**Hand-over after visit: university urology robotics group**

They practise palpation with a small robot arm: finding lumps in silicone phantoms, finding the wrist artery on volunteers and taking a pulse. Rigid probes hurt and slip. They want a soft pneumatic finger for the arm that senses its own bend and the force at its tip. It touches healthy skin only, indoors, with no sterilising.

**Volume and money.** 20 a year, built in their own workshop: filament printers, laser cutter, small lathe and mill, casting bench. Materials and bought parts should stay under 250 euros a tool, and under 60 euros for a replacement when a finger wears out.

**Finger**
- At least 60 mm free length, no more than 20 mm wide or high.
- Bends 90° toward the touching side and at least 15° back past straight, at up to 400°/s.
- Presses with 0.25 N.
- Reads bend to 2° and force to 10% of full scale, also when it moves from a 20 °C bench to 35 °C skin.

**On the arm**
- Flange ISO 9409-1-31.5-4-M5: four M5 threads on a 31.5 mm circle, 20 H7 recess, 5 mm pin.
- No more than 200 mm from flange to fingertip, and 400 g in all.
- People lean on it: 100 N downward on the front end of the rigid part.
- Comes off and goes back with one hex key, at the same angle within 0.5°.

**On their bench, 1.5 m away**
- Air from -40 to 70 kPa, with regulator, pressure reading and relief valve; 4 mm push-in socket to ISO 14743.
- Four-terminal impedance meter: 2 V AC behind 100 ohm, and 20 microamperes DC. It takes a 4-way JST SH plug, 1 mm pitch.
- A tug on the lines must not reach the connections.

---

**What the numbers ask**

The middle of the pad sits about 60 mm from the first bending place, so a press of 0.25 N needs 0.25 × 60 = 15 N mm there. The air has 70 kPa to give, and the rubber takes its share first. The rigid part must carry 100 N at its front end. The sensors have the hardest task: a finger of about 10 g weighs 0.1 N, 40% of the force range.

**A slotted back for the air**

One long chamber is the simplest air finger, but its back lies 11 mm above the layer that keeps its length. At 90° that back must grow by 11 × 1.57 = 17 mm over 56 mm, or 31%. I split it into seven ribs with slots between them. The thin walls facing the slots swell and push each other apart, and each flexure turns only 13°.

Each chamber is round, 9.7 mm across, with 0.9 mm walls at the slots and 1.4 mm outside. The floor cuts that circle to 66 mm², so at 65 kPa the air pushes with 66 × 0.065 = 4.3 N. Its centre is 5.1 mm above the mesh, which gives up to 22 N mm. The press takes 15, and the rest bends the rubber.

The walls are crowned by up to 0.7 mm, so they meet early. On a straight finger that leaves 7.5 − 5.54 − 1.4 = 0.56 mm between crowns. A 21° backward bend closes each by about 0.3 mm, so the slots stay open.

**A curved mould for a straight finger**

Blades in the mould form the slots. A straight mould would have 0.56 mm blades, which bend easily. I mould the body of 28 Shore A silicone in a 33° curve, which fans the slots open and allows about 0.79 mm. A comb then holds the body straight while its base is cast on. The price is a rest bend of about 2°, by estimate.

**A base that bends but doesn't stretch**

The base is 3.2 mm thick. From the top come a 1 mm silicone floor that shuts the chambers, 0.3 mm of nylon mesh, a cast keel, a cast bedding and a 0.5 mm smooth strip. The mesh sets the length. Floor, mesh and strip are laser-cut flat, so they need no moulds.

**Feeling the bend**

A camera loses sight of the finger against a phantom. I wind one copper litz fibre round every chamber, three turns each, 21 in all. Bending fans the coils apart and lowers their inductance, by an estimated 0.75 nH per degree out of 1.8 microhenries.

Pressure must not look like bend. Each turn is therefore a true circle, 12.1 mm across. A circle already holds all the area its length can, so swelling can't enlarge it. This sets the finger's width at 12.5 mm and gives it a half-round back.

**Feeling the press on warm skin**

A load cell at the root would also read the finger's weight and the pull of its hose. I put the sensor on the pad: a liquid metal fibre, 0.5 mm outside and 0.3 mm inside, folded in two and twisted. A touch pinches the strands where they cross, every 3.5 mm. A very soft cover passes the touch on, and its bore stays dry so that the strands can move. The fibre turns round a post at the point, at 1.35 mm radius, to keep its loop open.

I estimate 10 milliohms more at 0.25 N. At 2 V / 100 ohm = 20 mA that is 0.2 mV. The coils' 0.4 ohm of copper drifts by 0.4 × 0.39% = 1.6 milliohms a kelvin, which would swamp it. Two sense strands therefore measure the force fibre alone.

The fibre drifts too, by 0.19 milliohm a kelvin. From bench to skin that is 15 × 0.19 = 2.9 milliohms, 29% of the range. Two bead thermistors beside the twist correct it, one in series with each sense strand, so they need no extra wires. The meter's DC reads them and its AC reads the force.

**Gripping a soft root**

The holder is a disc and a trough in one PLA print. Milled from aluminium, it would take 460 g of bar for each tool, most of it cut to chips, so the price aim favours the print. Finger, terminal board, tube and lead are laid in from below in full view. A printed lid with two M2 screws squeezes the root by 0.3 mm, and a 0.6 mm ridge on the root stops it pulling out.

The weakest section is at the disc, where the window for the lines splits the block. A hand's 100 N at 46 mm gives 4,600 N mm. With a second moment of about 7,500 mm⁴ and 11.5 mm to the top edge, that is 7 MPa. The disc is printed on the bed, so this pulls the layers apart; sound PLA layers hold about three times as much. The sum leaves out the sharp corner between block and disc, which eats into that margin.

**Off the arm and back**

Bolting the holder straight to the flange would mean four screws at each change, and their heads, 11 mm either side of the middle, would run into the 20 mm wide block. Instead a sleeve stays on the arm, and a spigot carries the holder. One M6 screw locks the spigot in a groove; backing it out by 3.7 mm, four turns, frees it. A dog point screw opposite stays in as a key. Its play of 0.05 mm at 18.1 mm radius is 0.16°.

Both pieces are turned from 6061-T6 and hard anodised. They hold about 87 cm³: some 235 g in aluminium, but 680 g in steel, which breaks the mass limit.

**Tube and lead**

The silicone tube has a 1.5 mm bore. Tube and chambers hold about 4.7 ml, and the bend adds some 0.5 ml, so 45 kPa takes roughly 3 ml of free air. In the 0.23 s that 90° takes at full speed, that flow loses about 3 kPa along 1.5 m. The tube is pushed into a hole 16% too small, glued, and ends in a 4 mm stem.

The lead has four wires in a 1.3 mm jacket. A sleeve shrunk on it lies before a wall with a 1.5 mm slot, so a tug stops there. Both lines leave through a soft grommet.

At the bench a tug would go straight to the lead's plug. A printed clamp is therefore screwed down there over both lines. Its groove for the lead is 1.5 mm wide and stops a second sleeve on it. The 2.5 mm tube is drawn through a 2.3 mm hole. A pull thins the tube and would let it slip, so a 5 mm silicone ring is glued on behind the hole. The squeezed tube keeps its rubber, which leaves a bore of √(2.3² − 2.5² + 1.5²) = 1.1 mm, still more than the barb's 1 mm. Both lines get 50 mm of slack behind the clamp. Its two M6 screws take the same key as the one that locks the spigot.

**Order of work**

1. Bond the floor to the body under a flat plate. With the comb in the slots, lay on the mesh and cast the keel.
2. Lay the strands in the keel's grooves, which bow aside under each slot to leave slack. Wind the coils, then cast the bedding on the smooth strip.
3. Crimp on the terminal pins, solder on the splice pins and glue on the tip. Fit thermistors and force fibre, fill the splice well and glue on the cover.
4. Solder the strands' pins to the board, glue in the tube, plug in the lead, lay everything in the trough and close the lid. Press in the grommet, draw the tube through the bench clamp, glue on its ring and push the stem's barb into the tube.
5. With the sleeve screwed to the arm and the spigot locked in it, bolt on the holder with two M4 screws. Screw the clamp down over both lines on the bench, plug them in, then calibrate bend and force.

For a new finger, unplug the lines, undo their clamp and cut the old tube in front of it. Take off the lid and push out the grommet; finger, board and lines lift out.

**Check against the brief**

- Free length: met, 71 mm straight, of at least 60.
- Width and height: met, 15.4 × 16.8 mm at the tip with its cover, where 20 is allowed.
- Flange to fingertip: met, 170 mm of 200.
- Mass: met by estimate, 60 + 250 = 310 g of 400.
- Bend: to be tested. I expect 90° at 45 kPa and 21° back at 25 kPa of vacuum.
- Speed of 400°/s: to be tested.
- Press of 0.25 N: expected at moderate bends, to be tested. At 90° I expect a miss: the 25 kPa left gives 8.5 N mm, or about 0.19 N at 44 mm. The full press needs 0.25 × 44 = 11 N mm, or at least 33 kPa, so before release body, keel and bedding must be cast in a softer silicone that reaches 90° at 30 kPa and leaves 40 for the press. Which grade does that, whether the press is then full and the thin walls stand 70 kPa, and how much further the finger then sags, has to be tested. The model's body, keel and bedding are still of the firmer silicone.
- Bend within 2° and force within 10%: to be tested. Full pressure still shifts the coils by up to 2 nH, nearly 3°, which the regulator's reading must take off. The thermistors should follow the twist within 2 K, which leaves about 4% of the force range.
- Hand load: to be tested. The block's weakest section sees only 7 MPa before its sharp corner is counted, but the screws' seats in the PLA disc may creep. The corner needs a fillet that clears the M4 heads; it isn't in the model yet.
- One key, same angle: met, 0.16° of 0.5°, with a screw picked for a full 4 mm dog; the standard lets it be thinner.
- Flange, air socket and meter plug: met, with four 5.5 mm holes on a 31.5 mm circle, a 19.985 mm pilot (coated) for the 20 H7 recess, a 5.005 mm slot (coated) for the pin, a 4 mm stem and a 4-way SH plug.
- Tug on the lines: to be tested. The lead is stopped at both ends, as its 3.2 mm sleeves can't pass slots of 1.5 mm. The tube relies on grommet and glue in the holder, and on its glued ring at the bench; whether these hold it against a tug has to be tested.
- Cost: not costed. Materials and bought parts must be priced before release, against 250 euros a tool and 60 a finger. The printed holder, the flat-cut layers, and an adapter and holder that outlive the finger serve it.
- Own workshop: open. Hard anodising isn't among its means, so the group must say whether it may be sent out.
- Healthy skin: not shown. Tip, cover and base strip need silicone grades that their makers declare fit for skin.

Weak spots: held level without air, the finger sags by about 27°. The M4 heads bear on PLA, which creeps, so they take only 0.25 N m and need checking. The splices are slow handwork, bearable at 20 a year.

design.py (build123d, millimetres) builds the pieces and their assembly, and ends with product, the parts list, where each made piece names the folder of its shop programs. Its other words: bodies: what moves as one, the first standing still; joins: how the copies of a body hold; joints: a tree, each at 0 in the pose drawn; after: joints that move first; holds_by: the pair that keeps a setting, or hand, or load; flexible: thin and springy; cables: drawn only; order: each copy with the way it comes from, and how far; show: about six seconds of the product at work; stands: false if it is held, hung or bolted down; mounted: what a wall, door or bench holds; comes_out: pulls right out; tube: a soft hose that may be pinched shut; flexes: a piece that bends as the hinge; hosted: borne by the machine named in part_of; slings: cloth or cord fast to two bodies; part_of: the larger machine; in_place: wound, tied or threaded where it sits; yearly: how many are made in a year; spec: the ratings, loads, sizes and flows of such a product; drives: what moves each axis; tools: tool points with their payload. Part 1 of 2:

FILE: design.py
"""Soft pneumatic palpation finger with bend and force sensing, on its printed mount and wrist adapter."""
import functools
import math

from build123d import *


# Finger. Places along it are measured on its underside, from the mount's face.
# Its base is potted in a straight mould, so at rest it is straight within 2 degrees. It is drawn at work: held level it sags about 27, and 3 kPa add the rest.
ARCS = ((62, 20), (105, 13))  # radius and angle of the underside; straight in the mount and in the tip
FINGER_H = 13
ROOT_L = 12  # depth in the mount
ROOT_OUT = 2.3
RIDGE_AT, RIDGE_H, RIDGE_RAMP = -5.5, 0.6, 2  # the ridge that locks the root in the mount
END_L = 4  # the closed end, past the last coil
CHAMBERS, PITCH, FIRST_RIB = 7, 7.5, 7.3  # along the middle of the web, so that the ribs are evenly spaced on the straight finger

# Its layers, from the underside up: base strip, bedding, keel, mesh, chamber floor, chamber body. Strip and floor are Shore 50 A, the others' silicone 28 A
BASE_T, FLOOR_T, BODY_Z = 0.5, 1, 3.2
FINGER_W = FINGER_H - BASE_T  # as wide as it is high above the strip, so that each coil is a true circle
FLOOR_W, FLOOR_Z = 7, BODY_Z - FLOOR_T
MESH_W, MESH_T = 6, 0.3
MESH_Z = FLOOR_Z - MESH_T
SURPLUS = 1  # the layers are longer by what the body's underside gains when it is laid straight; it is drawn at the root
LAYER_START = -ROOT_L - SURPLUS

# Chambers
SLOT_Z = 5.7
WEB_Z = (BODY_Z + SLOT_Z) / 2
RIB_L, RIB_TOP_L = 5.7, 5.1
CROWN_Z, CROWN_R = 7.7, 4.4
CROWN_H, LAST_CROWN_H = 0.7, 0.4  # low enough to leave the mould blades of 0.75, and the slots open when the finger bends back
THIN_WALL, ARCH_WALL, MOUTH_W = 0.9, 1.4, 5.2  # each chamber narrows to a mouth that the floor shuts
CHANNEL_W, CHANNEL_H = 2, 1.3
PLENUM_AT, PLENUM_L, PLENUM_W, PLENUM_TOP = -2.5, 2, 4, 9.5
INLET_D, INLET_Z, INLET_L = 2.1, 7, 7  # 16% under the tube

# Coils and strands are copper litz, whose resistance no bend changes
# A round turn that can't stretch already holds all the area it can, so the air pressure doesn't change its inductance.
FIBRE_D, TURNS, GROOVE_W = 0.4, 3, 1.3
COIL_Z, SEAT_R = FINGER_H - FINGER_W / 2, FINGER_W / 2 - FIBRE_D
STRAND_PITCH, STRAND_Z, STRAND_GRIP = 1.5, 1.6, 0.04  # the keel's grooves grip them
COIL_Y, RETURN_Y, SENSE_YS = 2 * STRAND_PITCH, 0, (STRAND_PITCH, -STRAND_PITCH)
SLACK = 0.5  # grooves and strands bow aside under each slot, so that no bend pulls them taut
CORE_D, BARE_L = 0.25, 1.5  # each end is stripped and tinned

# Splices, under the last rib and behind the tip's rim, where nothing bends or touches
CUP_D, CUP_BORE, CUP_L, SPIKE_D, SPIKE_L = 0.8, 0.3, 2, 0.35, 1.5
CUP_BACK, CUP_Y, CUP_Z, LAP_Z = 3, 0.75, -0.95, -0.3  # the cups' mouths, and the level of the sense strands' lap joints
NOTCH_W, NOTCH_BACK = 3.8, 6  # in the base strip, where the strands come out
WELL_W, WELL_DEPTH, WELL_BACK, WELL_RUN = 3.6, 1.4, 5.4, 2.5  # in the cover, potted

# Force fibre: liquid metal in a thin tube. Runs are measured along the pad from the tip's rim, and heights from the pad.
TWIST_D, TWIST_BORE, TWIST_PITCH = 0.5, 0.3, 7
TWIST_FROM, CROSSINGS = 3.3, 6  # from behind the knee, over the belly, to the point
TWIST_TO = TWIST_FROM + (CROSSINGS - 1) * TWIST_PITCH / 2
TWIST_R = TWIST_D / 2 + 0.02  # the strands press on each other; they are drawn a hair apart
LOOP_AT, LOOP_R, LOOP_PLAY, POST_D = 23.2, 1.35, 0.05, 1.9  # it turns round a post on the point; the tube would fold shut under a radius of 0.75
BEAD_R, BEAD_BORE_R, BEAD_SINK = 1.1, TWIST_D, 0.4  # the cover bears on the twist
TWIST_Z = TWIST_D + 0.05 - BEAD_SINK
SKIN_W, SKIN_T, SKIN_R, ROOF_Z = 4.6, 0.8, 0.5, 0.3  # the cover's skirt, and the roof of its rooms for loop and thermistors
TAIL_ROWS = [(3.5, 4.6, 1.9), (6.5, 4.6, 0.9), (10, 3, 0.3)]  # the cover runs out on the base strip: distance behind the rim, width, depth

# Thermistors beside the twist and as deep as it, one on the belly and one near the point
NTC_D, NTC_L, NTC_Y, NTC_Z, NTC_ROOM, NTC_WIRE, NTC_WIRE_PITCH = 0.5, 2, 1.45, -0.05, 0.6, 0.12, 0.2
NTC_PLACES = ((7, 1), (18, -1))  # run, side

# Tip: distance past the last coil, pad, back, half width, radius of the pad's edges
TIP_ROWS = [(4.5, -1.1, 14.4, 7.7, 1.8), (6.5, -0.4, 14.4, 7.6, 2.3), (8.5, 1, 14.4, 7.3, 2.9), (11, 3, 14.4, 6.6, 3.2),
            (13.5, 5.4, 14.4, 5.4, 2.9), (15.3, 7.4, 14.4, 4.2, 2.2), (16.7, 9.1, 14, 2.8, 1.5), (17.5, 10.5, 13.1, 1.5, 0.8)]
RIM_EDGE = 0.6
TIP_PLAY, TIP_LEAD = 0.12, 0.3  # the glue line and its lead-in

# Mount
DISC_D, DISC_T, DISC_EDGE = 63, 8.5, 0.4
BOLT_CIRCLE, BOLT_D, BOLT_HOLE = 38, 4, 4.5
BOLT_L = 16
BLOCK_L, BLOCK_W, BLOCK_TOP, BLOCK_LOW = 46, 20, 17.5, 7.8
FRONT_X = -DISC_T - BLOCK_L
FINGER_Z = 0.1  # the finger's underside above the flange's axis
WINDOW_L, WINDOW_W = 7.5, 7
SQUEEZE, LID_SQUEEZE, LEAD_IN = 0.1, 0.3, 0.6  # on the root's flanks and back, and on its underside
TUBE_WAY_W, TUBE_WAY_Z, SHAFT_L = 2.8, 9.4, 6
PILOT_D, PILOT_L, PRINT_PLAY, END_PLAY = 10, 2.5, 0.4, 0.5
DOWEL_D, DOWEL_L, DOWEL_IN, DOWEL_R, DOWEL_TIGHT = 3, 8, 5, 12, 0.02

# Lid, flush in the block's underside
LID_W, LID_Z, LID_EDGE, BOSS_D = 15.6, -2, 0.4, 4.4
LID_SCREW_D, LID_SCREW_L, LID_HOLE, HEAD_BORE, HEAD_SINK = 2, 10, 2.4, 4.3, 4
INSERT_D, INSERT_L, INSERT_ROOM = 3, 4, 1.5

# Grommet, sunk in the window
GROMMET_Z, GROMMET_H, GROMMET_TIGHT = 13.6, 3, 0.2
GROMMET_X = GROMMET_TIGHT - DISC_T
GROMMET_L, GROMMET_W = WINDOW_L + 2 * GROMMET_TIGHT, WINDOW_W + 2 * GROMMET_TIGHT
TUBE_SLOT, LEAD_SLOT = 2.1, 1.1

# Terminal board; its parts face the lid
BOARD_L, BOARD_W, BOARD_T, BOARD_R, BOARD_PLAY = 17, 14, 0.6, 1, 0.2
PIN_D, PIN_L, PIN_AT = 0.8, 4, 1
HOLE_AT, HOLE_Y = 8, 4.6
SOCKET_AT, SOCKET_Y, SOCKET_L, SOCKET_W, SOCKET_H = 11.5, 3.1, 4.3, 6, 2.9  # JST SH, 4 ways; its contacts take AWG 32 to 28 with insulation of 0.4 to 0.8
PLUG_L, PLUG_W, PLUG_H, PLUG_IN, PLUG_KEY, PLUG_TIGHT, WAYS, WAY_PITCH = 5, 5, 1.8, 3, 0.4, 0.04, 4, 1
BOARD_X, BOARD_Z = FRONT_X - LAYER_START + BOARD_PLAY, FINGER_Z + STRAND_Z + PIN_D / 2 + BOARD_T
PLUG_Z = BOARD_Z - BOARD_T - SOCKET_H / 2
PIN_YS = [COIL_Y - k * STRAND_PITCH for k in range(WAYS)]
LID_SCREWS = [(BOARD_X + HOLE_AT, y) for y in (-HOLE_Y, HOLE_Y)]

# A sleeve shrunk on the lead's jacket lies before a slotted wall in the mount, which takes any tug off the plug
STOP_D, STOP_L, STOP_WALL, STOP_SLOT = 3.2, 3, 2.5, 1.5
FAN_L = 4.5  # the wires fan out from the jacket to each plug over this length
STOP_X = BOARD_X + SOCKET_AT + SOCKET_L - PLUG_IN + PLUG_L + FAN_L + STOP_L

# Air tube and sensor lead: out of the window, up the disc and back over the arm.
# They run on for 1.5 m, tied along the arm, and plug in at the bench; their ends are drawn above the wrist
TUBE_D, TUBE_BORE, TUBE_X, TUBE_RISE = 2.5, 1.5, -9.9, 25.8
TUBE_ARCS = ((26, 32), (72, 16), (36, 42))  # radius, angle
TUBE_BEND_R = 7.5
WIRE_D = 0.42  # four twisted wires, AWG 32, which make a bundle of 1.0
LEAD_D, LEAD_Y = 1.3, 2.3  # with a PUR jacket of 0.15: the thinnest lead that suits the plugs
LEAD_ARCH = [(-11.5, 18), (-11, 25), (-7.7, 34.7), (-3.5, 40.6), (2.9, 46.8), (11.2, 53.4), (21, 57.3), (31, 58)]  # x, z
GROMMET_SLOTS = [(0, TUBE_SLOT, GROMMET_X - TUBE_X + TUBE_D / 2), (LEAD_Y, LEAD_SLOT, GROMMET_X - LEAD_ARCH[0][0] + LEAD_D / 2)]  # y, width, length
STEM_D, STEM_L, STEM_BORE, COLLAR_D, COLLAR_L = 4, 16, 2, 5, 2  # for a 4 mm push-in socket, ISO 14743, which mates with no Luer hub
BARB_D, BARB_TOOTH, TOOTH_L, BARB_L, BARB_BORE = TUBE_BORE, 0.2, 2, 7, 1  # its tooth stretches the tube

# Bench clamp, screwed down over both lines ahead of their connections. The bench, its two M6 screws and the 50 mm of slack behind the clamp aren't drawn
BENCH_L, BENCH_W, BENCH_T, BENCH_HOLE, BENCH_SPAN, BENCH_BORE = 16, 34, 8, 6.6, 22, 2.3
BENCH_RUN = BENCH_L + STOP_L + 1  # the lines run straight through clamp and stop

# Wrist adapter: nose and sleeve. The nose, or swivel, is a spigot that is keyed at one angle and locked by the side screw
NOSE_D, NOSE_T = 47, 4.6
SLEEVE_D, SHOULDER_D, SHOULDER_T, EDGE = 57, 51, 2.4, 0.5
SIDE_D, CLAMP_X, CLAMP_GAP, SET_X, SET_PROUD = 6, 18.2, 0.7, 27.8, 1.6
SIDE_L, SIDE_PITCH, HEAD_END, HEAD_PLAY = 12, 1, 12.5, 0.4
RELIEF_D, RELIEF_L = 6.6, 2.5  # room for the clamp screw's unthreaded neck, 3 pitches at most
SHANK_D, SHANK_END, SHANK_PLAY, POCKET_D, POCKET_X = 42, 33.5, 0.15, 25, 14  # the hard coat takes 0.05 of the play
TRACK_W, TRACK_D = SIDE_D + 0.5, SLEEVE_D + 2 * (CLAMP_GAP - SIDE_L)
DOG_D, DOG_L, KEYWAY_W, KEYWAY_L, KEYWAY_R = 4, 3, 4.05, 8.5, 17.5  # ISO 4028 dog point, and its keyway with the middle of the round floor
TAP_DEPTH, TAP_DRILL, DRILL_DEPTH, REAM_STOCK, REAM_ROOM = 9, 3.3, 11, 0.2, 1
BORE_END, SLEEVE_END = 39, 44
ARM_CIRCLE, ARM_BOLT_D, ARM_HOLE, ARM_BOLT_L, ARM_PILOT_D, ARM_PILOT_L, ARM_DOWEL_D = 31.5, 5, 5.5, 12, 20, 3, 5  # ISO 9409-1-31.5-4-M5; the dowel is the arm's
ARM_PILOT_PLAY = 0.04  # the hard coat adds 0.025 and leaves 20 g6 for the arm's 20 H7
ARM_SLOT_W, ARM_SLOT_L = ARM_DOWEL_D + 0.03, ARM_DOWEL_D + 1  # a radial slot, so that dowel and pilot don't fight

# ISO 4762 head and key, by thread
HEADS = {2: (3.8, 1.5), 4: (7, 3), 5: (8.5, 4), 6: (10, 5)}
AXIS_Z = SLEEVE_D / 2 + CLAMP_GAP + SIDE_D

KNEES = [sum(r * math.radians(a) for r, a in ARCS[:k]) for k in range(len(ARCS) + 1)]
ON_BASE = (Align.CENTER, Align.CENTER, Align.MIN)
HANGING = (Align.CENTER, Align.CENTER, Align.MAX)


def four_on(circle):
    return [(circle / 2 * math.cos(a), circle / 2 * math.sin(a)) for a in map(math.radians, range(45, 360, 90))]


def under_web(run):
    """The place on the underside that lies so far along the middle of the web."""
    s = 0
    for radius, angle in ARCS:
        turn = min(math.radians(angle), run / (radius + WEB_Z))
        s, run = s + radius * turn, run - (radius + WEB_Z) * turn
    return s + run


RIB_RUNS = [FIRST_RIB + k * PITCH for k in range(CHAMBERS)]
RIBS = [under_web(run) for run in RIB_RUNS]
FINGER_END, CUP_AT = RIBS[-1] + END_L, RIBS[-1] - CUP_BACK


def station(s):
    """The finger's underside at s: x points back to the root, z to the ribbed side."""
    x, z, slope, rest = -min(s, 0), 0, 0, max(s, 0)
    for radius, angle in ARCS:
        turn = min(math.radians(angle), rest / radius)
        x -= radius * (math.sin(slope + turn) - math.sin(slope))
        z += radius * (math.cos(slope + turn) - math.cos(slope))
        slope, rest = slope + turn, rest - radius * turn
    return Pos(x - rest * math.cos(slope), 0, z - rest * math.sin(slope)) * Rot(0, -math.degrees(slope), 0)


def spot(s, y=0, z=0):
    return (station(s) * Pos(0, y, z)).position


def across(s):
    return Plane(station(s) * Plane.YZ.location)


def along(section, start, end):
    """A section swept along the finger."""
    marks = [start, *(k for k in KNEES if start < k < end), end]
    edges = [Edge.make_three_point_arc(spot(a), spot((a + b) / 2), spot(b)) if KNEES[0] < (a + b) / 2 < KNEES[-1] else Edge.make_line(spot(a), spot(b))
             for a, b in zip(marks, marks[1:])]
    return Solid.sweep((across(start) * section).face(), Wire(edges))


def strand(*edges, d=FIBRE_D):
    path = Wire(edges)
    return Solid.sweep(Face(Wire.make_circle(d / 2, Plane(path @ 0, z_dir=path % 0))), path)


def wander(*places):
    """A line through places (s, y, z); it sets out and arrives heading for the tip."""
    return Edge.make_spline([spot(*p) for p in places], [-across(p[0]).z_dir for p in (places[0], places[-1])], scale=False)


def track(y, *stops):
    """A strand's places from stop to stop, with a bow of slack between each two."""
    bows = [(a + (b - a) * k / 4, y - SLACK * math.sin(math.pi * k / 4) ** 2, STRAND_Z) for a, b in zip(stops, stops[1:]) for k in range(4)]
    return [*bows, (stops[-1], y, STRAND_Z)]


def dot(y, z, d=FIBRE_D):
    with BuildSketch() as sketch:
        with Locations((y, z)):
            Circle(d / 2)
    return sketch.sketch


def arch(width, low, top, corner=0):
    """Upright flanks under a half-round back."""
    r = width / 2
    with BuildSketch() as sketch:
        with BuildLine():
            Polyline((-r, top - r), (-r, low), (r, low), (r, top - r))
            ThreePointArc((r, top - r), (0, top), (-r, top - r))
        make_face()
        if corner:
            fillet(sketch.vertices().group_by(Axis.Y)[0], corner)
    return sketch.sketch


def bar(width, low, top, y=0, corner=0):
    with BuildSketch() as sketch:
        with Locations((y, low)):
            Rectangle(width, top - low, align=(Align.CENTER, Align.MIN))
        if corner:
            fillet(sketch.vertices().group_by(Axis.Y)[-1], corner)
    return sketch.sketch


def chamber_section():
    """Round like its coil, and drawn in at 45 degrees to its mouth."""
    flank = [(MOUTH_W / 2 + z - BODY_Z, z) for z in (FLOOR_Z, FINGER_H)]
    with BuildSketch() as sketch:
        add(dot(0, COIL_Z, FINGER_W - 2 * ARCH_WALL))
        Polygon(*flank, *[(-y, z) for y, z in flank[::-1]], align=None, mode=Mode.INTERSECT)
    return sketch.sketch


def pillow(section, end_wall, crown=CROWN_H, ends=(1, -1)):
    """A rib with crowned ends, less that wall: its outside, or the air chamber in it."""
    half = lambda z: (RIB_L + (RIB_TOP_L - RIB_L) * (z - SLOT_Z) / (FINGER_H - SLOT_Z)) / 2 - end_wall
    r, peak, rim = CROWN_R - end_wall, half(CROWN_Z) + crown, half(FINGER_H)
    with BuildPart() as rib:
        extrude(Plane.YZ * section, amount=RIB_L, both=True)
        with BuildSketch(Plane.XZ):
            Polygon(*[(way * half(z), z) for way, z in ((1, 0), (1, 2 * FINGER_H), (-1, 2 * FINGER_H), (-1, 0))], align=None)
        extrude(amount=FINGER_W, both=True, mode=Mode.INTERSECT)
        for way in ends:
            with BuildSketch(Plane.XY.offset(CROWN_Z)):
                with BuildLine():
                    Polyline((way * peak, 0), (0, 0), (0, r), (way * rim, r))
                    TangentArc((way * peak, 0), (way * rim, r), tangent=(0, 1))
                make_face()
            revolve(axis=Axis((0, 0, CROWN_Z), (1, 0, 0)))
    return rib.part


def coil_groove():
    """Its floor is round, so it runs deeper toward the base."""
    with BuildPart() as groove:
        with BuildSketch(Plane.YZ), Locations((0, COIL_Z)):
            Circle(FINGER_W)
            Circle(SEAT_R, mode=Mode.SUBTRACT)
        extrude(amount=GROOVE_W / 2, both=True)
    return groove.part


@functools.cache
def air_rooms():
    """The inlet's plenum, the chambers, and the channel that links them; all open downward."""
    with BuildPart() as rooms:
        add(along(bar(CHANNEL_W, MESH_Z, BODY_Z + CHANNEL_H), PLENUM_AT, RIBS[-1]))
        extrude(across(PLENUM_AT) * arch(PLENUM_W, FLOOR_Z, PLENUM_TOP), amount=PLENUM_L / 2, both=True)
        with Locations(*map(station, RIBS[:-1])):
            add(pillow(chamber_section(), THIN_WALL))
        with Locations(station(RIBS[-1])):
            add(pillow(chamber_section(), THIN_WALL, LAST_CROWN_H))
    return rooms.part


def root_ridge(low):
    """A ridge round the root's back, with its steep face against a pull."""
    section = lambda s, more: across(s) * arch(FINGER_W + 2 * more, low, FINGER_H + more)
    with BuildPart() as ridge:
        loft([section(RIDGE_AT - RIDGE_RAMP, -RIDGE_H / 2), section(RIDGE_AT, RIDGE_H), section(RIDGE_AT + RIDGE_H, -RIDGE_H / 2)], ruled=True)
    return ridge.part


def make_chamber_body():
    """The actuator: a solid root and seven ribs on one web, each rib an air chamber with a groove for its coil."""
    solid, rib = arch(FINGER_W, BODY_Z, FINGER_H), arch(FINGER_W, BODY_Z + 1, FINGER_H)
    with BuildPart() as body:
        add(along(bar(FINGER_W, BODY_Z, SLOT_Z), -ROOT_L, FINGER_END))
        add(along(solid, -ROOT_L, ROOT_OUT))
        add(along(solid, RIBS[-1], FINGER_END))
        add(root_ridge(BODY_Z))
        with Locations(*map(station, RIBS[:-1])):
            add(pillow(rib, 0))
        with Locations(station(RIBS[-1])):
            add(pillow(rib, 0, LAST_CROWN_H, ends=(1,)))
        with Locations(*map(station, RIBS)):
            add(coil_groove(), mode=Mode.SUBTRACT)
        add(air_rooms(), mode=Mode.SUBTRACT)
        with BuildSketch(across(-ROOT_L)):
            with Locations((0, INLET_Z)):
                Circle(INLET_D / 2)
        extrude(amount=-ROOT_L - PLENUM_AT, mode=Mode.SUBTRACT)
    return body.part


def make_chamber_floor():
    """Flat sheet that shuts the chambers, so that the coils can pass under them."""
    with BuildPart() as floor:
        add(along(bar(FLOOR_W, FLOOR_Z, BODY_Z), LAYER_START, FINGER_END))
    return floor.part


def make_strain_limiter():
    """Nylon mesh that keeps the underside's length."""
    with BuildPart() as mesh:
        add(along(bar(MESH_W, MESH_Z, FLOOR_Z), LAYER_START, FINGER_END))
    return mesh.part


@functools.cache
def strand_groove(bows):
    """The way of a strand with so many bows, from the root on."""
    section = lambda s, y: across(s) * bar(FIBRE_D - STRAND_GRIP, BASE_T, STRAND_Z + FIBRE_D / 2, y)
    places = track(0, 0, *RIBS[:bows])
    with BuildPart() as groove:
        extrude(section(LAYER_START, 0), amount=LAYER_START)
        loft([section(s, y) for s, y, _ in places])
        extrude(section(*places[-1][:2]), amount=-PITCH / 3)
    return groove.part


def make_keel():
    """The first pour, in a round-bottomed tray. It bonds the mesh, seals the floor's edges, backs the coils, and has a groove for each strand."""
    with BuildPart() as keel:
        with BuildSketch(mode=Mode.PRIVATE) as section:
            add(dot(0, COIL_Z, 2 * SEAT_R))
            add(bar(FINGER_W, 0, BODY_Z), mode=Mode.INTERSECT)
            add([bar(FLOOR_W, FLOOR_Z, SLOT_Z), bar(MESH_W, MESH_Z, BODY_Z)], mode=Mode.SUBTRACT)
        add(along(section.sketch, LAYER_START, FINGER_END))
        for y in (COIL_Y, RETURN_Y, *SENSE_YS):
            add(Pos(0, y, 0) * strand_groove(CHAMBERS - (y != COIL_Y)), mode=Mode.SUBTRACT)
    return keel.part


def make_base_strip():
    """The smooth underside: flat sheet, notched under the tip and the cover's tail, where the strands come out."""
    with BuildPart() as base:
        add(along(bar(FINGER_W, 0, BASE_T), LAYER_START, FINGER_END))
        add(along(bar(NOTCH_W, -1, BODY_Z), RIBS[-1] - NOTCH_BACK, FINGER_END + 1), mode=Mode.SUBTRACT)
    return base.part


@functools.cache
def coil():
    """The turns round one chamber; they are drawn as rings side by side"""
    with BuildPart() as turns:
        with BuildSketch(Plane.XZ):
            with Locations((0, FINGER_H - FIBRE_D / 2)), GridLocations(0.95 * FIBRE_D, 0, TURNS, 1):
                Circle(FIBRE_D / 2)
        revolve(axis=Axis((0, 0, COIL_Z), (1, 0, 0)))
    return turns.part


FIBRE_START = LAYER_START - BOARD_PLAY - PIN_AT


def keel_run(y, ribs):
    """A strand's line through the root and along the keel."""
    return [Edge.make_line(spot(FIBRE_START, y, STRAND_Z), spot(0, y, STRAND_Z)), *(wander(*track(y, a, b)) for a, b in zip([0, *ribs], ribs))]


def dive(y, end_y, end_z):
    """Under the last slot a strand leaves its groove and comes out of the base."""
    return wander((RIBS[-2], y, STRAND_Z), (CUP_AT, end_y, end_z))


def bare_ends(y, end_y, end_z):
    return [along(dot(y, STRAND_Z, CORE_D), FIBRE_START - BARE_L, FIBRE_START), along(dot(end_y, end_z, CORE_D), CUP_AT, CUP_AT + BARE_L)]


def coil_end():
    """From the bottom of the last coil back, down and round into the first splice pin."""
    z = BASE_T + 0.55 * FIBRE_D
    start, upper, lower = spot(RIBS[-1] - FIBRE_D, CUP_Y, z), spot(CUP_AT, CUP_Y, z), spot(CUP_AT, CUP_Y, CUP_Z)
    return strand(Edge.make_line(start, upper), Edge.make_tangent_arc(upper, upper - start, lower))


def coil_links():
    """From the root to the first coil, and from coil to coil."""
    outer = 0.75 * FIBRE_D  # from a coil's middle into its outer turns
    return [strand(*keel_run(COIL_Y, [RIBS[0] - outer])), *(strand(wander(*track(COIL_Y, a + outer, b - outer))) for a, b in zip(RIBS, RIBS[1:]))]


def make_bend_coils():
    """One fibre: from its terminal pin round each chamber in turn, and on to the first splice pin."""
    with BuildPart() as fibre:
        with Locations(*map(station, RIBS)):
            add(coil())
        add([coil_end(), *coil_links()])
        add(bare_ends(COIL_Y, CUP_Y, CUP_Z))
    return fibre.part


def plain_strand(y, end_y, end_z):
    with BuildPart() as fibre:
        add(strand(*keel_run(y, RIBS[:-1]), dive(y, end_y, end_z)))
        add(bare_ends(y, end_y, end_z))
    return fibre.part


def make_return_fibre():
    """Takes the current back from the second splice pin."""
    return plain_strand(RETURN_Y, -CUP_Y, CUP_Z)


def make_sense_fibre():
    """One from each splice pin, through a thermistor, gives the force fibre's voltage without the copper's."""
    return plain_strand(0, 0, LAP_Z)


def strand_ends():
    return [coil_end(), strand(dive(RETURN_Y, -CUP_Y, CUP_Z)), *(strand(dive(y, y, LAP_Z)) for y in SENSE_YS)]


SPLICES = [Pos(CUP_BACK - CUP_L, side * CUP_Y, CUP_Z) for side in (1, -1)]


def make_splice_pin():
    """A solder cup for a strand, and a spike that plugs the force fibre's bore. Nickel withstands the gallium."""
    with BuildPart() as pin:
        with BuildSketch():
            Polygon((-SPIKE_L, 0), (CUP_L - BARE_L, 0), (CUP_L - BARE_L, CUP_BORE / 2), (CUP_L, CUP_BORE / 2), (CUP_L, CUP_D / 2), (0, CUP_D / 2),
                    (0, SPIKE_D / 2), (SPIKE_D - SPIKE_L, SPIKE_D / 2), (-SPIKE_L, SPIKE_D / 4), align=None)
        revolve(axis=Axis.X)
    return pin.part


def make_bedding():
    """The second pour, in a flat tray whose walls form its flanks and ends. It bonds the base strip, and buries keel, strands and coils."""
    with BuildPart() as bedding:
        with BuildSketch(mode=Mode.PRIVATE) as section:
            add(bar(FINGER_W, BASE_T, BODY_Z))
            add(dot(0, COIL_Z, 2 * SEAT_R), mode=Mode.SUBTRACT)
        add(along(section.sketch, LAYER_START, FINGER_END))
        # it fills the strip's notch; the mouths of the keel's grooves, which it fills too, are drawn open
        add(along(bar(NOTCH_W, 0, 1.5 * BASE_T), RIBS[-1] - NOTCH_BACK, FINGER_END))
        for s in RIBS:
            extrude(across(s) * dot(0, COIL_Z, FINGER_W + FIBRE_D / 2), amount=GROOVE_W / 2, both=True, mode=Mode.SUBTRACT)
        add([*coil_links(), *strand_ends()], mode=Mode.SUBTRACT)
    return bedding.part


@functools.cache
def pad_line():
    """The middle of the pad, from the tip's rim to over its point."""
    knee, low = TIP_ROWS[0][:2]
    nose, point = TIP_ROWS[-2:]
    rows = [(0, low), (knee - 1.5, low), *(r[:2] for r in TIP_ROWS[1:-1]), (point[0], (point[1] + point[2]) / 2), (nose[0], nose[2] - 0.2)]
    return Edge.make_spline([Vector(-u, 0, z) for u, z in rows], tangents=[Vector(-1, 0, 0), Vector(1, 0, 1)])


def on_pad(run):
    """The plane across the pad line, so far from the rim; its y points out of the tip."""
    t = run / pad_line().length
    return Plane(pad_line() @ t, x_dir=(0, 1, 0), z_dir=pad_line() % t)


def over_pad(section, start=0, end=None):
    """A section swept along the pad line."""
    length = pad_line().length
    return Solid.sweep((on_pad(start) * section).face(), pad_line().trim(start / length, (end or length) / length))


def tip_socket():
    section = lambda play, u: Plane.YZ.offset(-u) * arch(FINGER_W + 2 * play, -play, FINGER_H + play)
    with BuildPart() as socket:
        extrude(section(TIP_PLAY, 0), amount=-END_L)
        loft([section(TIP_PLAY + TIP_LEAD, 0), section(TIP_PLAY, TIP_LEAD)])
    return socket.part


def over_point(outline, low):
    """What lies inside an outline round the post, from that height up to the roof."""
    centre = on_pad(LOOP_AT)
    with BuildPart() as layer:
        add(over_pad(bar(SKIN_W, low, ROOF_Z), TWIST_TO - TWIST_D))
        extrude(Plane(centre.origin, x_dir=centre.z_dir, z_dir=centre.y_dir) * outline, amount=LOOP_R + TWIST_D + BEAD_SINK, both=True, mode=Mode.INTERSECT)
    return layer.part


def make_tip():
    """Firm silicone cap over the closed end and half of the last coil. It is solid behind the whole pad."""
    section = lambda u, low, top, half, corner: Plane.YZ.offset(-u) * arch(2 * half, low, top, corner)
    knee, low, top, half, corner = TIP_ROWS[0]
    with BuildPart() as tip:
        loft([section(*row) for row in TIP_ROWS])
        # the collar, rounded off at the rim's back and flanks
        rim = [(RIM_EDGE * (1 - math.cos(a)), RIM_EDGE * (1 - math.sin(a))) for a in map(math.radians, (0, 45, 90))]
        loft([*(section(u, low, top - less, half - less / 2, corner) for u, less in rim), section(*TIP_ROWS[0])], ruled=True)
        add(tip_socket(), mode=Mode.SUBTRACT)
        # the seat of the force fibre and its cover, and the post that keeps the loop open
        add(over_pad(bar(SKIN_W, -BEAD_SINK, BEAD_R)), mode=Mode.SUBTRACT)
        add(over_point(dot(0, 0, POST_D), -2 * BEAD_SINK))
    return tip.part


@functools.cache
def force_line():
    """From one spike over the pad, round the post and back to the other."""
    place = lambda run, y, z: on_pad(run).from_local_coords((y, z))
    turns = [(TWIST_FROM + TWIST_PITCH * k / 12, math.pi * k / 6) for k in range(6 * (CROSSINGS - 1) + 1)]
    loop = [((2 * TWIST_TO + LOOP_AT) / 3, LOOP_R / 4), *((LOOP_AT + LOOP_R * math.cos(a), LOOP_R * math.sin(a)) for a in map(math.radians, (105, 75, 45, 15)))]
    legs = []
    for side in (1, -1):
        twist = [place(run, -side * TWIST_R * math.sin(a), TWIST_Z + side * TWIST_R * math.cos(a)) for run, a in turns]
        # the strand that lies on top at the last crossing comes down to the seat along the loop
        out = side * (-1) ** CROSSINGS
        lift = lambda run: (1 - out) * TWIST_R * ((LOOP_AT + LOOP_R - run) / (LOOP_AT + LOOP_R - TWIST_TO)) ** 2
        legs.append([Vector(CUP_BACK - CUP_L - SPIKE_L, side * CUP_Y, CUP_Z), *twist, *(place(run, out * y, TWIST_Z - TWIST_R + lift(run)) for run, y in loop)])
    line = Edge.make_spline([*legs[0], *legs[1][::-1]], [Vector(-1, 0, 0), Vector(1, 0, 0)], scale=False)
    lengths = CROSSINGS + 2
    return [Edge.make_line(SPLICES[0].position, line @ 0), *(line.trim(k / lengths, (k + 1) / lengths) for k in range(lengths)), Edge.make_line(line @ 1, SPLICES[1].position)]


def make_force_fibre():
    """A thin-walled liquid metal fibre, hooked round the post and twisted on itself: a touch flattens its strands where they cross."""
    with BuildPart() as fibre:
        add(strand(*force_line(), d=TWIST_D))
        with Locations(*[Plane(place.position, z_dir=(1, 0, 0)) for place in SPLICES]):
            Hole(TWIST_BORE / 2, SPIKE_L)
    return fibre.part


@functools.cache
def thermistor(run, side):
    """A bead on two fine leads: the inner is soldered on the splice pin's flank, the outer on the sense strand's bare end."""
    back, proud = Vector(1, 0, 0), NTC_WIRE / 3  # the leads lie a little sunk in the tinning
    ends = [(-1, Vector(CUP_BACK - BARE_L, side * (CUP_Y + CUP_D / 2 + proud), CUP_Z)), (1, Vector(CUP_BACK - BARE_L, side * STRAND_PITCH, LAP_Z - CORE_D / 2 - proud))]
    with BuildPart() as bead:
        add(over_pad(dot(side * NTC_Y, NTC_Z, NTC_D), run - NTC_L / 2, run + NTC_L / 2))
        for out, end in ends:
            y = side * (NTC_Y + out * NTC_WIRE_PITCH / 2)
            add(over_pad(dot(y, NTC_Z, NTC_WIRE), 0, run - NTC_L / 2))
            add(strand(Edge.make_spline([on_pad(0).from_local_coords((y, NTC_Z)), end], [back, back], scale=False), Edge.make_line(end, end + back * BARE_L), d=NTC_WIRE))
    return bead.part


def make_belly_thermistor():
    return thermistor(*NTC_PLACES[0])


def make_point_thermistor():
    return thermistor(*NTC_PLACES[1])


def behind(distance):
    """The plane across the underside, so far behind the rim; its y points out of the finger."""
    return Plane(station(RIBS[-1]).inverse() * station(RIBS[-1] - distance) * on_pad(0).location * Pos(0, TIP_ROWS[0][1], 0))


@functools.cache
def cover_blank():
    """The cover without its rooms: a bead on a skirt along the pad, rounded at the point, and a tail that fairs the tip's rim into the base strip."""
    low, high = TIP_ROWS[0][1], TWIST_Z + BEAD_R
    rows = [(0, SKIN_W, SKIN_T - low), *TAIL_ROWS]
    with BuildPart() as cover:
        with BuildSketch(mode=Mode.PRIVATE) as section:
            add([bar(SKIN_W, -BEAD_SINK, SKIN_T, corner=SKIN_R), arch(2 * BEAD_R, 0, high)])
        add(over_pad(section.sketch))
        with BuildSketch(Plane.YZ), Locations((0, on_pad(LOOP_AT).origin.Z)):
            Rectangle(2 * SKIN_W, SKIN_W, align=(Align.CENTER, Align.MIN))
            Circle(SKIN_W / 2 + LOOP_PLAY, mode=Mode.SUBTRACT)
        extrude(amount=-2 * FINGER_H, mode=Mode.SUBTRACT)
        loft([behind(u) * bar(width, 0, depth, corner=min(SKIN_R, depth / 2)) for u, width, depth in rows], ruled=True)
        loft([behind(0) * arch(2 * BEAD_R, SKIN_T, high - low), behind(TAIL_ROWS[0][0]) * arch(2 * BEAD_R, SKIN_T / 2, TAIL_ROWS[0][2] - LOOP_PLAY)])
    return cover.part


@functools.cache
def splice_well(past=0):
    """The cover's room for the splices and the thermistors; it reaches so far past the cover's foot."""
    with BuildPart() as well:
        loft([behind(u) * bar(WELL_W, -past, depth) for u, depth in ((0, WELL_DEPTH), (CUP_BACK, WELL_DEPTH), (WELL_BACK, WELL_DEPTH / 4))], ruled=True)
        add(over_pad(bar(WELL_W, -BEAD_SINK - past, ROOF_Z), 0, WELL_RUN))
        for run, side in NTC_PLACES:
            add(over_pad(bar(NTC_ROOM, -BEAD_SINK - past, ROOF_Z - LOOP_PLAY, side * NTC_Y), WELL_RUN - NTC_D, run + NTC_L / 2 + NTC_D / 2))
    return well.part


@functools.cache
def cover_rooms():
    """The well, the twist's bore, and the loop's pocket."""
    r = LOOP_R + TWIST_D / 2 + LOOP_PLAY
    with BuildSketch() as drop:
        Circle(r)
        Polygon((0, r), (TWIST_TO - LOOP_AT, BEAD_BORE_R), (TWIST_TO - LOOP_AT, -BEAD_BORE_R), (0, -r), align=None)
    with BuildPart() as rooms:
        add(splice_well(BEAD_SINK))
        add(over_pad(arch(2 * BEAD_BORE_R, -1, TWIST_Z + BEAD_BORE_R), WELL_RUN / 3, TWIST_TO + TWIST_D))
        add(over_pad(bar(POST_D, -1, TWIST_D, corner=ROOF_Z), TWIST_TO + TWIST_R, LOOP_AT - POST_D / 2))
        add(over_point(drop.sketch, -2 * BEAD_SINK))
    return rooms.part


def make_fibre_cover():
    """Clear silicone of Shore 00-30, glued on by its feet and tail and on the post. Its bore stays dry, so that the twist takes the touch."""
    with BuildPart() as cover:
        add(cover_blank())
        add(cover_rooms(), mode=Mode.SUBTRACT)
    return cover.part


def make_splice_potting():
    """The cover's own silicone, with which its well is filled before it goes on: it holds the pins apart and beds the thermistors."""
    to_tip = station(RIBS[-1]).inverse()
    with BuildPart() as potting:
        add(splice_well())
        add([to_tip * end for end in strand_ends()], mode=Mode.SUBTRACT)
        add([to_tip * along(dot(y, LAP_Z, CORE_D), CUP_AT, CUP_AT + BARE_L) for y in SENSE_YS], mode=Mode.SUBTRACT)
        with Locations(*[Plane(place.position, z_dir=(1, 0, 0)) for place in SPLICES]):
            Cylinder(CUP_D / 2, CUP_L, align=ON_BASE, mode=Mode.SUBTRACT)
        add([strand(*end, d=TWIST_D) for end in (force_line()[:2], force_line()[-2:])], mode=Mode.SUBTRACT)
        add([thermistor(*place) for place in NTC_PLACES], mode=Mode.SUBTRACT)
    return potting.part


def make_grommet():
    """Slips over tube and lead from the front, and shuts the window. With the lid off, it is pushed out from below."""
    with BuildPart() as grommet:
        with BuildSketch():
            Rectangle(GROMMET_L, GROMMET_W, align=(Align.MAX, Align.CENTER))
            for y, width, length in GROMMET_SLOTS:
                with Locations((0, y)):
                    SlotOverall(2 * length, width, mode=Mode.SUBTRACT)
        extrude(amount=GROMMET_H)
    return grommet.part


def make_mount():
    """Disc and holder block in one piece. The block is a trough, open below: finger, tube, board and lead are laid in, in full view."""
    at, low = Plane.YZ.offset, LID_Z - 1
    seat = lambda more, x: at(x) * arch(FINGER_W + 2 * more, low, FINGER_Z + FINGER_H + more)
    with BuildPart() as mount:
        with BuildSketch(at(0)):
            Circle(DISC_D / 2)
        extrude(amount=-DISC_T)
        # seats for the swivel's pilot and dowel
        with Locations(at(0)):
            Hole((PILOT_D + PRINT_PLAY) / 2, PILOT_L + END_PLAY)
            with Locations((0, -DOWEL_R)):
                Hole((DOWEL_D + PRINT_PLAY) / 2, DOWEL_L - DOWEL_IN + END_PLAY)
            with Locations(*four_on(BOLT_CIRCLE)):
                Hole(BOLT_HOLE / 2)
        faces = mount.faces().filter_by(Plane.YZ).sort_by(Axis.X)
        chamfer([*faces[-1].edges(), *faces[0].outer_wire().edges()], DISC_EDGE)
        extrude(at(-DISC_T) * arch(BLOCK_W, -BLOCK_LOW, BLOCK_TOP), amount=-BLOCK_L)
        # the lid's rebate
        extrude(at(FRONT_X) * bar(LID_W + PRINT_PLAY, -BLOCK_LOW, LID_Z), amount=BLOCK_L, mode=Mode.SUBTRACT)
        # the root's seat with its eased mouth and the ridge's groove
        extrude(seat(-SQUEEZE, FRONT_X), amount=BOARD_X - FRONT_X, mode=Mode.SUBTRACT)
        loft([seat(LEAD_IN - SQUEEZE, FRONT_X), seat(-SQUEEZE, FRONT_X + LEAD_IN)], mode=Mode.SUBTRACT)
        with Locations((FRONT_X, 0, FINGER_Z)):
            add(root_ridge(low), mode=Mode.SUBTRACT)
        # the board's pocket, which closes in to the seat at 45 degrees, and a lead-in each for root and board
        pocket, seat_w, board_w = BOARD_X - BOARD_PLAY, FINGER_W - 2 * SQUEEZE, BOARD_W + 2 * BOARD_PLAY
        extrude(at(pocket) * bar(board_w, low, BOARD_Z), amount=BOARD_L + 2 * BOARD_PLAY, mode=Mode.SUBTRACT)
        loft([at(pocket) * bar(board_w, low, BOARD_Z), at(pocket - (board_w - seat_w) / 2) * bar(seat_w, low, BOARD_Z)], mode=Mode.SUBTRACT)
        for x, width, length in ((FRONT_X, seat_w, -LAYER_START), (pocket, board_w, BOARD_L + 2 * BOARD_PLAY)):
            with BuildSketch(at(x)), Locations((0, LID_Z + LID_EDGE / 2)):
                Trapezoid(width + 3 * LID_EDGE, 2 * LID_EDGE, 45)
            extrude(amount=length, mode=Mode.SUBTRACT)
        with Locations(*[Plane((x, y, BOARD_Z), z_dir=(0, 0, -1)) for x, y in LID_SCREWS]):
            Cylinder(INSERT_D / 2, INSERT_L + INSERT_ROOM, align=HANGING, mode=Mode.SUBTRACT)
        # room for the plug and the lead's stop, and the slot in the wall behind it
        extrude(at(STOP_X) * bar(SOCKET_W, low, BOARD_Z, SOCKET_Y), amount=-STOP_L - FAN_L - PLUG_L, mode=Mode.SUBTRACT)
        extrude(at(STOP_X) * bar(STOP_SLOT, low, PLUG_Z + STOP_SLOT / 2, SOCKET_Y), amount=-DISC_T - STOP_X, mode=Mode.SUBTRACT)
        # the tube's way, the shaft up to the window, and the window, on whose ledge the grommet lies
        extrude(at(FRONT_X) * arch(TUBE_WAY_W, low, TUBE_WAY_Z), amount=BLOCK_L, mode=Mode.SUBTRACT)
        for half, top in ((SOCKET_Y + STOP_SLOT, TUBE_WAY_Z), (WINDOW_W / 2, BLOCK_TOP)):
            with BuildSketch(Plane.XY.offset(low)) as shaft:
                with Locations((-DISC_T, 0)):
                    Rectangle(SHAFT_L, 2 * half, align=(Align.MAX, Align.CENTER))
                chamfer(shaft.vertices().group_by(Axis.X)[0], half - TUBE_WAY_W / 2)
            extrude(amount=top - low, mode=Mode.SUBTRACT)
        extrude(at(-DISC_T) * bar(WINDOW_W, GROMMET_Z, BLOCK_TOP + 1), amount=-WINDOW_L, mode=Mode.SUBTRACT)
    return mount.part


def make_lid():
    """Shuts the trough. Its pad clamps the finger's root, and its bosses hold the board."""
    end = (Align.MIN, Align.CENTER)
    with BuildPart() as lid:
        with BuildSketch(Plane.XY.offset(-BLOCK_LOW)), Locations((FRONT_X, 0)):
            Rectangle(BLOCK_L - PRINT_PLAY / 2, LID_W, align=end)
        extrude(amount=BLOCK_LOW + LID_Z)
        chamfer(lid.edges().filter_by(Axis.X), LID_EDGE)
        with BuildSketch(Plane.XY.offset(LID_Z)), Locations((FRONT_X, 0)):
            Rectangle(ROOT_L, FINGER_W - 2 * SQUEEZE - PRINT_PLAY, align=end)
        extrude(amount=FINGER_Z + LID_SQUEEZE - LID_Z)
        chamfer(lid.edges().group_by(Axis.Z)[-1], LID_EDGE)
        with Locations(*[(x, y, LID_Z) for x, y in LID_SCREWS]):
            Cylinder(BOSS_D / 2, BOARD_Z - BOARD_T - LID_Z, align=ON_BASE)
        with Locations(*[Plane((x, y, -BLOCK_LOW), z_dir=(0, 0, -1)) for x, y in LID_SCREWS]):
            CounterBoreHole(LID_HOLE / 2, HEAD_BORE / 2, HEAD_SINK)
    return lid.part


def swivel_outline():
    """(x, radius) from the pilot's end to the shank's end, without the track."""
    pilot, nose, shank = PILOT_D / 2, NOSE_D / 2, (SHANK_D - SHANK_PLAY) / 2
    return [(-PILOT_L, pilot - EDGE), (EDGE - PILOT_L, pilot), (0, pilot), (0, nose - EDGE), (EDGE, nose), (HEAD_END - EDGE, nose),
            (HEAD_END, nose - EDGE), (HEAD_END, shank), (SHANK_END - EDGE, shank), (SHANK_END, shank - EDGE)]


def make_swivel():
    with BuildPart() as swivel:
        with BuildSketch():
            Polygon((-PILOT_L, 0), (POCKET_X, 0), (POCKET_X, POCKET_D / 2), (SHANK_END, POCKET_D / 2), *swivel_outline()[::-1], align=None)
            # the track in which the clamp screw bears
            with Locations((CLAMP_X, TRACK_D / 2)):
                Rectangle(TRACK_W, SHANK_D, align=(Align.CENTER, Align.MIN), mode=Mode.SUBTRACT)
        revolve(axis=Axis.X)
        # the keyway for the set screw's dog, with its lead-in
        keyway = lambda more, x: Plane.YZ.offset(x) * Rot(0, 0, 180) * arch(KEYWAY_W + 2 * more, -SHANK_D, KEYWAY_W / 2 + more - KEYWAY_R)
        extrude(keyway(0, SHANK_END), amount=-KEYWAY_L, mode=Mode.SUBTRACT)
        loft([keyway(EDGE, SHANK_END), keyway(0, SHANK_END - EDGE)], mode=Mode.SUBTRACT)
        with Locations(Plane.YZ.reverse()):
            with Locations(*four_on(BOLT_CIRCLE)):
                Hole(BOLT_D / 2, TAP_DEPTH)
                Hole(TAP_DRILL / 2, DRILL_DEPTH)
        with Locations(Plane((0, 0, -DOWEL_R), z_dir=(-1, 0, 0))):
            Hole((DOWEL_D - DOWEL_TIGHT) / 2, DOWEL_IN + END_PLAY)
            Hole((DOWEL_D - REAM_STOCK) / 2, DOWEL_IN + END_PLAY + REAM_ROOM)
    return swivel.part


def sleeve_outline():
    """(x, radius) from the mouth to the end of the arm's pilot."""
    outer, pilot, end = SLEEVE_D / 2, (ARM_PILOT_D - ARM_PILOT_PLAY) / 2, SLEEVE_END + ARM_PILOT_L
    return [(NOSE_T, SHOULDER_D / 2), (NOSE_T + SHOULDER_T, outer), (SLEEVE_END - EDGE, outer), (SLEEVE_END, outer - EDGE), (SLEEVE_END, pilot), (end - EDGE, pilot), (end, pilot - EDGE)]


def sleeve_bore():
    """(x, radius) from the mouth inward."""
    mouth, seat = (NOSE_D + HEAD_PLAY) / 2, SHANK_D / 2
    return [(NOSE_T, mouth + EDGE), (NOSE_T + EDGE, mouth), (HEAD_END, mouth), (HEAD_END, seat + EDGE), (HEAD_END + EDGE, seat), (BORE_END, seat)]


def make_wrist_sleeve():
    with BuildPart() as sleeve:
        with BuildSketch():
            Polygon(*sleeve_bore(), (BORE_END, 0), (SLEEVE_END + ARM_PILOT_L, 0), *sleeve_outline()[::-1], align=None)
        revolve(axis=Axis.X)
        with Locations(Plane.YZ.offset(SLEEVE_END)):
            with Locations(*four_on(ARM_CIRCLE)):
                Hole(ARM_HOLE / 2, SLEEVE_END - BORE_END)
        with BuildSketch(Plane.YZ.offset(SLEEVE_END)), Locations((0, ARM_CIRCLE / 2)):
            SlotOverall(ARM_SLOT_L, ARM_SLOT_W, rotation=90)
        extrude(amount=BORE_END - SLEEVE_END, mode=Mode.SUBTRACT)
        with Locations(Plane((CLAMP_X, 0, -SLEEVE_D / 2), z_dir=(0, 0, -1))):
            CounterBoreHole(SIDE_D / 2, RELIEF_D / 2, RELIEF_L, SLEEVE_D / 2)
        with Locations((SET_X, 0, SLEEVE_D / 2)):
            Hole(SIDE_D / 2, SLEEVE_D / 2)
    return sleeve.part


def make_terminal_board():
    with BuildPart() as board:
        with BuildSketch():
            RectangleRounded(BOARD_L, BOARD_W, BOARD_R, align=(Align.MIN, Align.CENTER))
            with Locations((HOLE_AT, -HOLE_Y), (HOLE_AT, HOLE_Y)):
                Circle(LID_HOLE / 2, mode=Mode.SUBTRACT)
        extrude(amount=BOARD_T)
    return board.part


def ferrule(d, length, bore, depth):
    with BuildPart() as piece:
        with BuildSketch(Plane.YZ):
            Circle(d / 2)
        extrude(amount=length)
        with Locations(Plane.YZ.reverse()):
            Hole(bore / 2, depth)
    return piece.part


def make_terminal_pin():
    return ferrule(PIN_D, PIN_L, CORE_D, BARE_L)


def make_lead_stop():
    return ferrule(STOP_D, STOP_L, LEAD_D, STOP_L)


def make_tube_stop():
    """Glued on the tube behind the bench clamp."""
    return ferrule(COLLAR_D, STOP_L, TUBE_D, STOP_L)


def make_insert():
    with BuildPart() as insert:
        Cylinder(INSERT_D / 2, INSERT_L, align=HANGING)
        Hole(LID_SCREW_D / 2)
    return insert.part


def plug_section(less=0):
    with BuildSketch(Plane.YZ) as section:
        Rectangle(PLUG_W - less, PLUG_H - less)
        with Locations((0, PLUG_H / 2)):
            Rectangle(WAY_PITCH, PLUG_KEY)
    return section.sketch

def make_lead_socket():
    with BuildPart() as socket:
        Box(SOCKET_L, SOCKET_W, SOCKET_H, align=(Align.MIN, Align.CENTER, Align.MIN))
        extrude(Pos(SOCKET_L - PLUG_IN, 0, SOCKET_H / 2) * plug_section(PLUG_TIGHT), amount=PLUG_IN, mode=Mode.SUBTRACT)
    return socket.part


def make_lead_plug():
    with BuildPart() as plug:
        extrude(plug_section(), amount=PLUG_L)
        with Locations(Plane.YZ.offset(PLUG_L)), GridLocations(WAY_PITCH, 0, WAYS, 1):
            Hole(WAY_PITCH / 4, PLUG_L - PLUG_IN)
    return plug.part


@functools.cache
def tube_line():
    z = FINGER_Z + INLET_Z
    edges = [Edge.make_line((FRONT_X + ROOT_L - INLET_L, 0, z), (TUBE_X - TUBE_BEND_R, 0, z))]
    edges.append(Edge.make_tangent_arc(edges[-1] @ 1, (1, 0, 0), (TUBE_X, 0, z + TUBE_BEND_R)))
    edges.append(Edge.make_line(edges[-1] @ 1, (TUBE_X, 0, TUBE_RISE)))
    for radius, angle in TUBE_ARCS:
        end, heading = edges[-1] @ 1, edges[-1] % 1
        edges.append(Edge.make_tangent_arc(end, heading, end + heading.rotate(Axis.Y, angle / 2) * (2 * radius * math.sin(math.radians(angle / 2)))))
    edges.append(Edge.make_line(edges[-1] @ 1, edges[-1] @ 1 + Vector(BENCH_RUN + BARB_L, 0, 0)))
    return Wire(edges)


def make_air_tube():
    with BuildPart() as tube:
        with BuildSketch(Plane(tube_line() @ 0, x_dir=(0, 1, 0), z_dir=(1, 0, 0))):
            Circle(TUBE_D / 2)
            Circle(TUBE_BORE / 2, mode=Mode.SUBTRACT)
        sweep(path=tube_line())
    return tube.part


def make_air_fitting():
    """A barb for the tube, a collar, and a stem that plugs into the regulator."""
    barb, stem, end = BARB_D / 2, STEM_D / 2, COLLAR_L + STEM_L
    with BuildPart() as fitting:
        with BuildSketch():
            Polygon((-BARB_L, BARB_BORE / 2), (COLLAR_L, BARB_BORE / 2), (COLLAR_L, STEM_BORE / 2), (end, STEM_BORE / 2), (end, stem - EDGE / 2), (end - EDGE, stem), (COLLAR_L, stem),
                    (COLLAR_L, COLLAR_D / 2), (0, COLLAR_D / 2), (0, barb), (TOOTH_L - BARB_L, barb), (TOOTH_L - BARB_L, barb + BARB_TOOTH), (-BARB_L, barb - BARB_TOOTH / 2), align=None)
        revolve(axis=Axis.X)
    return fitting.part


def make_bench_clamp():
    """The tube is drawn through its hole. The bench shuts its groove, which is too narrow for the lead's second stop."""
    face, tube_z, lead_z = -COLLAR_D / 2, (tube_line() @ 1).Z, LEAD_ARCH[-1][1]
    middle, from_face = (tube_z + lead_z) / 2, (Align.MIN, Align.CENTER)
    with BuildPart() as clamp:
        with BuildSketch(Plane.YZ):
            with Locations((face, middle)):
                Rectangle(BENCH_T, BENCH_W, align=from_face)
            with Locations((0, tube_z)):
                Circle(BENCH_BORE / 2, mode=Mode.SUBTRACT)
            with Locations((face, lead_z)):
                Rectangle(LEAD_Y + STOP_SLOT / 2 - face, STOP_SLOT, align=from_face, mode=Mode.SUBTRACT)
        extrude(amount=-BENCH_L)
        with Locations(*[Plane((-BENCH_L / 2, face + BENCH_T, middle + side * BENCH_SPAN / 2), z_dir=(0, 1, 0)) for side in (1, -1)]):
            Hole(BENCH_HOLE / 2)
    return clamp.part


def cap_screw(d, length):
    """ISO 4762."""
    head, key = HEADS[d]
    with BuildPart() as screw:
        Cylinder(head / 2, d, align=ON_BASE)
        Cylinder(d / 2, length, align=HANGING)
        chamfer([screw.edges().sort_by(Axis.Z)[k] for k in (0, -1)], d / 10)
        with BuildSketch(Plane.XY.offset(d)):
            RegularPolygon(key / 2, 6, major_radius=False)
        extrude(amount=-0.55 * d, mode=Mode.SUBTRACT)
    return screw.part


def make_flange_screw():
    return cap_screw(BOLT_D, BOLT_L)


def make_arm_screw():
    return cap_screw(ARM_BOLT_D, ARM_BOLT_L)


def make_clamp_screw():
    return cap_screw(SIDE_D, SIDE_L)


def make_lid_screw():
    return cap_screw(LID_SCREW_D, LID_SCREW_L)


def make_set_screw():
    """ISO 4028."""
    with BuildPart() as screw:
        Cylinder(SIDE_D / 2, SIDE_L - DOG_L, align=HANGING)
        chamfer(screw.edges().sort_by(Axis.Z)[0], SIDE_D / 10)
        Cylinder(DOG_D / 2, SIDE_L, align=HANGING)
        with BuildSketch():
            RegularPolygon(SIDE_D / 4, 6, major_radius=False)
        extrude(amount=-0.65 * SIDE_D, mode=Mode.SUBTRACT)
    return screw.part


def make_dowel():
    """ISO 2338."""
    with BuildPart() as dowel:
        Cylinder(DOWEL_D / 2, DOWEL_L, align=ON_BASE)
        chamfer(dowel.edges().filter_by(GeomType.CIRCLE), DOWEL_D / 10)
    return dowel.part


FLANGE = Pos(0, 0, AXIS_Z)
FINGER = FLANGE * Pos(FRONT_X, 0, FINGER_Z)
TIP = FINGER * station(RIBS[-1])
OVER = Rot(180, 0, 0)
BOARD = FLANGE * Pos(BOARD_X, 0, BOARD_Z) * OVER
PLUG = BOARD * Pos(SOCKET_AT + SOCKET_L - PLUG_IN, -SOCKET_Y, BOARD_T + SOCKET_H / 2)
FITTING = FLANGE * Pos(tube_line() @ 1)
LEAD_END = FLANGE * Pos(LEAD_ARCH[-1][0] + BENCH_RUN, LEAD_Y, LEAD_ARCH[-1][1])
FAR_PLUG = LEAD_END * Pos(FAN_L + PLUG_L, 0, 0) * Rot(0, 0, 180)
FORWARD = Rot(0, -90, 0)

if __name__ == "__main__":
    pin, plug, stop, flange_screw, arm_screw = make_terminal_pin(), make_lead_plug(), make_lead_stop(), make_flange_screw(), make_arm_screw()
    sense, splice, insert, lid_screw = make_sense_fibre(), make_splice_pin(), make_insert(), make_lid_screw()
    assembly = Compound(children=[
        FLANGE * make_wrist_sleeve(),  # Wrist sleeve-1
        *[FLANGE * Pos(BORE_END, y, z) * FORWARD * arm_screw for y, z in four_on(ARM_CIRCLE)],  # Arm screw
        FLANGE * Pos(CLAMP_X, 0, -SLEEVE_D / 2 - CLAMP_GAP) * OVER * make_clamp_screw(),  # Clamp screw-1
        FLANGE * Pos(SET_X, 0, SLEEVE_D / 2 + SET_PROUD) * make_set_screw(),  # Set screw-1
        FLANGE * make_swivel(),  # Swivel-1
        FLANGE * Pos(DOWEL_IN, 0, -DOWEL_R) * FORWARD * make_dowel(),  # Dowel-1
        FLANGE * make_mount(),  # Mount-1
        *[FLANGE * Pos(-DISC_T, y, z) * FORWARD * flange_screw for y, z in four_on(BOLT_CIRCLE)[1::2]],  # Flange screw
        *[FLANGE * Pos(x, y, BOARD_Z) * OVER * insert for x, y in LID_SCREWS],  # Insert
        FLANGE * make_lid(),  # Lid-1
        *[FLANGE * Pos(x, y, HEAD_SINK - BLOCK_LOW) * OVER * lid_screw for x, y in LID_SCREWS],  # Lid screw
        FINGER * make_chamber_body(),  # Chamber body-1
        FINGER * make_chamber_floor(),  # Chamber floor-1
        FINGER * make_strain_limiter(),  # Strain limiter-1
        FINGER * make_keel(),  # Keel-1
        FINGER * make_base_strip(),  # Base strip-1
        FINGER * make_bend_coils(),  # Bend coils-1
        FINGER * make_return_fibre(),  # Return fibre-1
        *[FINGER * Pos(0, y, 0) * sense for y in SENSE_YS],  # Sense fibre
        *[TIP * place * splice for place in SPLICES],  # Splice pin
        FINGER * make_bedding(),  # Bedding-1
        TIP * make_tip(),  # Tip-1
        TIP * make_force_fibre(),  # Force fibre-1
        TIP * make_belly_thermistor(),  # Belly thermistor-1
        TIP * make_point_thermistor(),  # Point thermistor-1
        TIP * make_splice_potting(),  # Splice potting-1
        TIP * make_fibre_cover(),  # Fibre cover-1
        FLANGE * make_air_tube(),  # Air tube-1
        FLANGE * Pos(GROMMET_X, 0, GROMMET_Z) * make_grommet(),  # Grommet-1
        FITTING * make_air_fitting(),  # Air fitting-1
        BOARD * make_terminal_board(),  # Terminal board-1
        *[BOARD * Pos(PIN_AT, -y, BOARD_T + PIN_D / 2) * pin for y in PIN_YS],  # Terminal pin
        BOARD * Pos(SOCKET_AT, -SOCKET_Y, BOARD_T) * make_lead_socket(),  # Lead socket-1
        PLUG * plug,  # Lead plug-1
        FLANGE * Pos(STOP_X - STOP_L, SOCKET_Y, PLUG_Z) * stop,  # Lead stop-1
        LEAD_END * Pos(-STOP_L, 0, 0) * stop,  # Lead stop-2
        FLANGE * Pos(LEAD_ARCH[-1][0] + BENCH_RUN - STOP_L, 0, 0) * make_bench_clamp(),  # Bench clamp-1
        FITTING * Pos(-BARB_L - STOP_L, 0, 0) * make_tube_stop(),  # Tube stop-1
        FAR_PLUG * plug,  # Lead plug-2
    ])


def point(place, x=0, y=0, z=0):
    return [round(v, 3) for v in (place * Pos(x, y, z)).position]


def way(s, x, z):
    """A direction in the finger's own axes at s."""
    return [round(v, 4) for v in (station(s) * Pos(x, 0, z)).position - spot(s)]


PIVOT = (FINGER_END - ROOT_L) / 2
POSE = sum(angle for _, angle in ARCS)
# The tip's slope, as the controller limits it: -25 kPa reaches the first against the finger's weight, +45 kPa the second
BEND_RANGE = (-21, 90)
# With the tip held where it is drawn, the swelling chambers give the rated moment at 65 kPa and the peak at the relief valve's pressure: 0.28 and 0.35 N on the pad.
RATED_NM, PEAK_NM, RELIEF_BAR = 0.012, 0.015, 0.7
UNCLAMP = 360 * SIDE_L / SIDE_PITCH
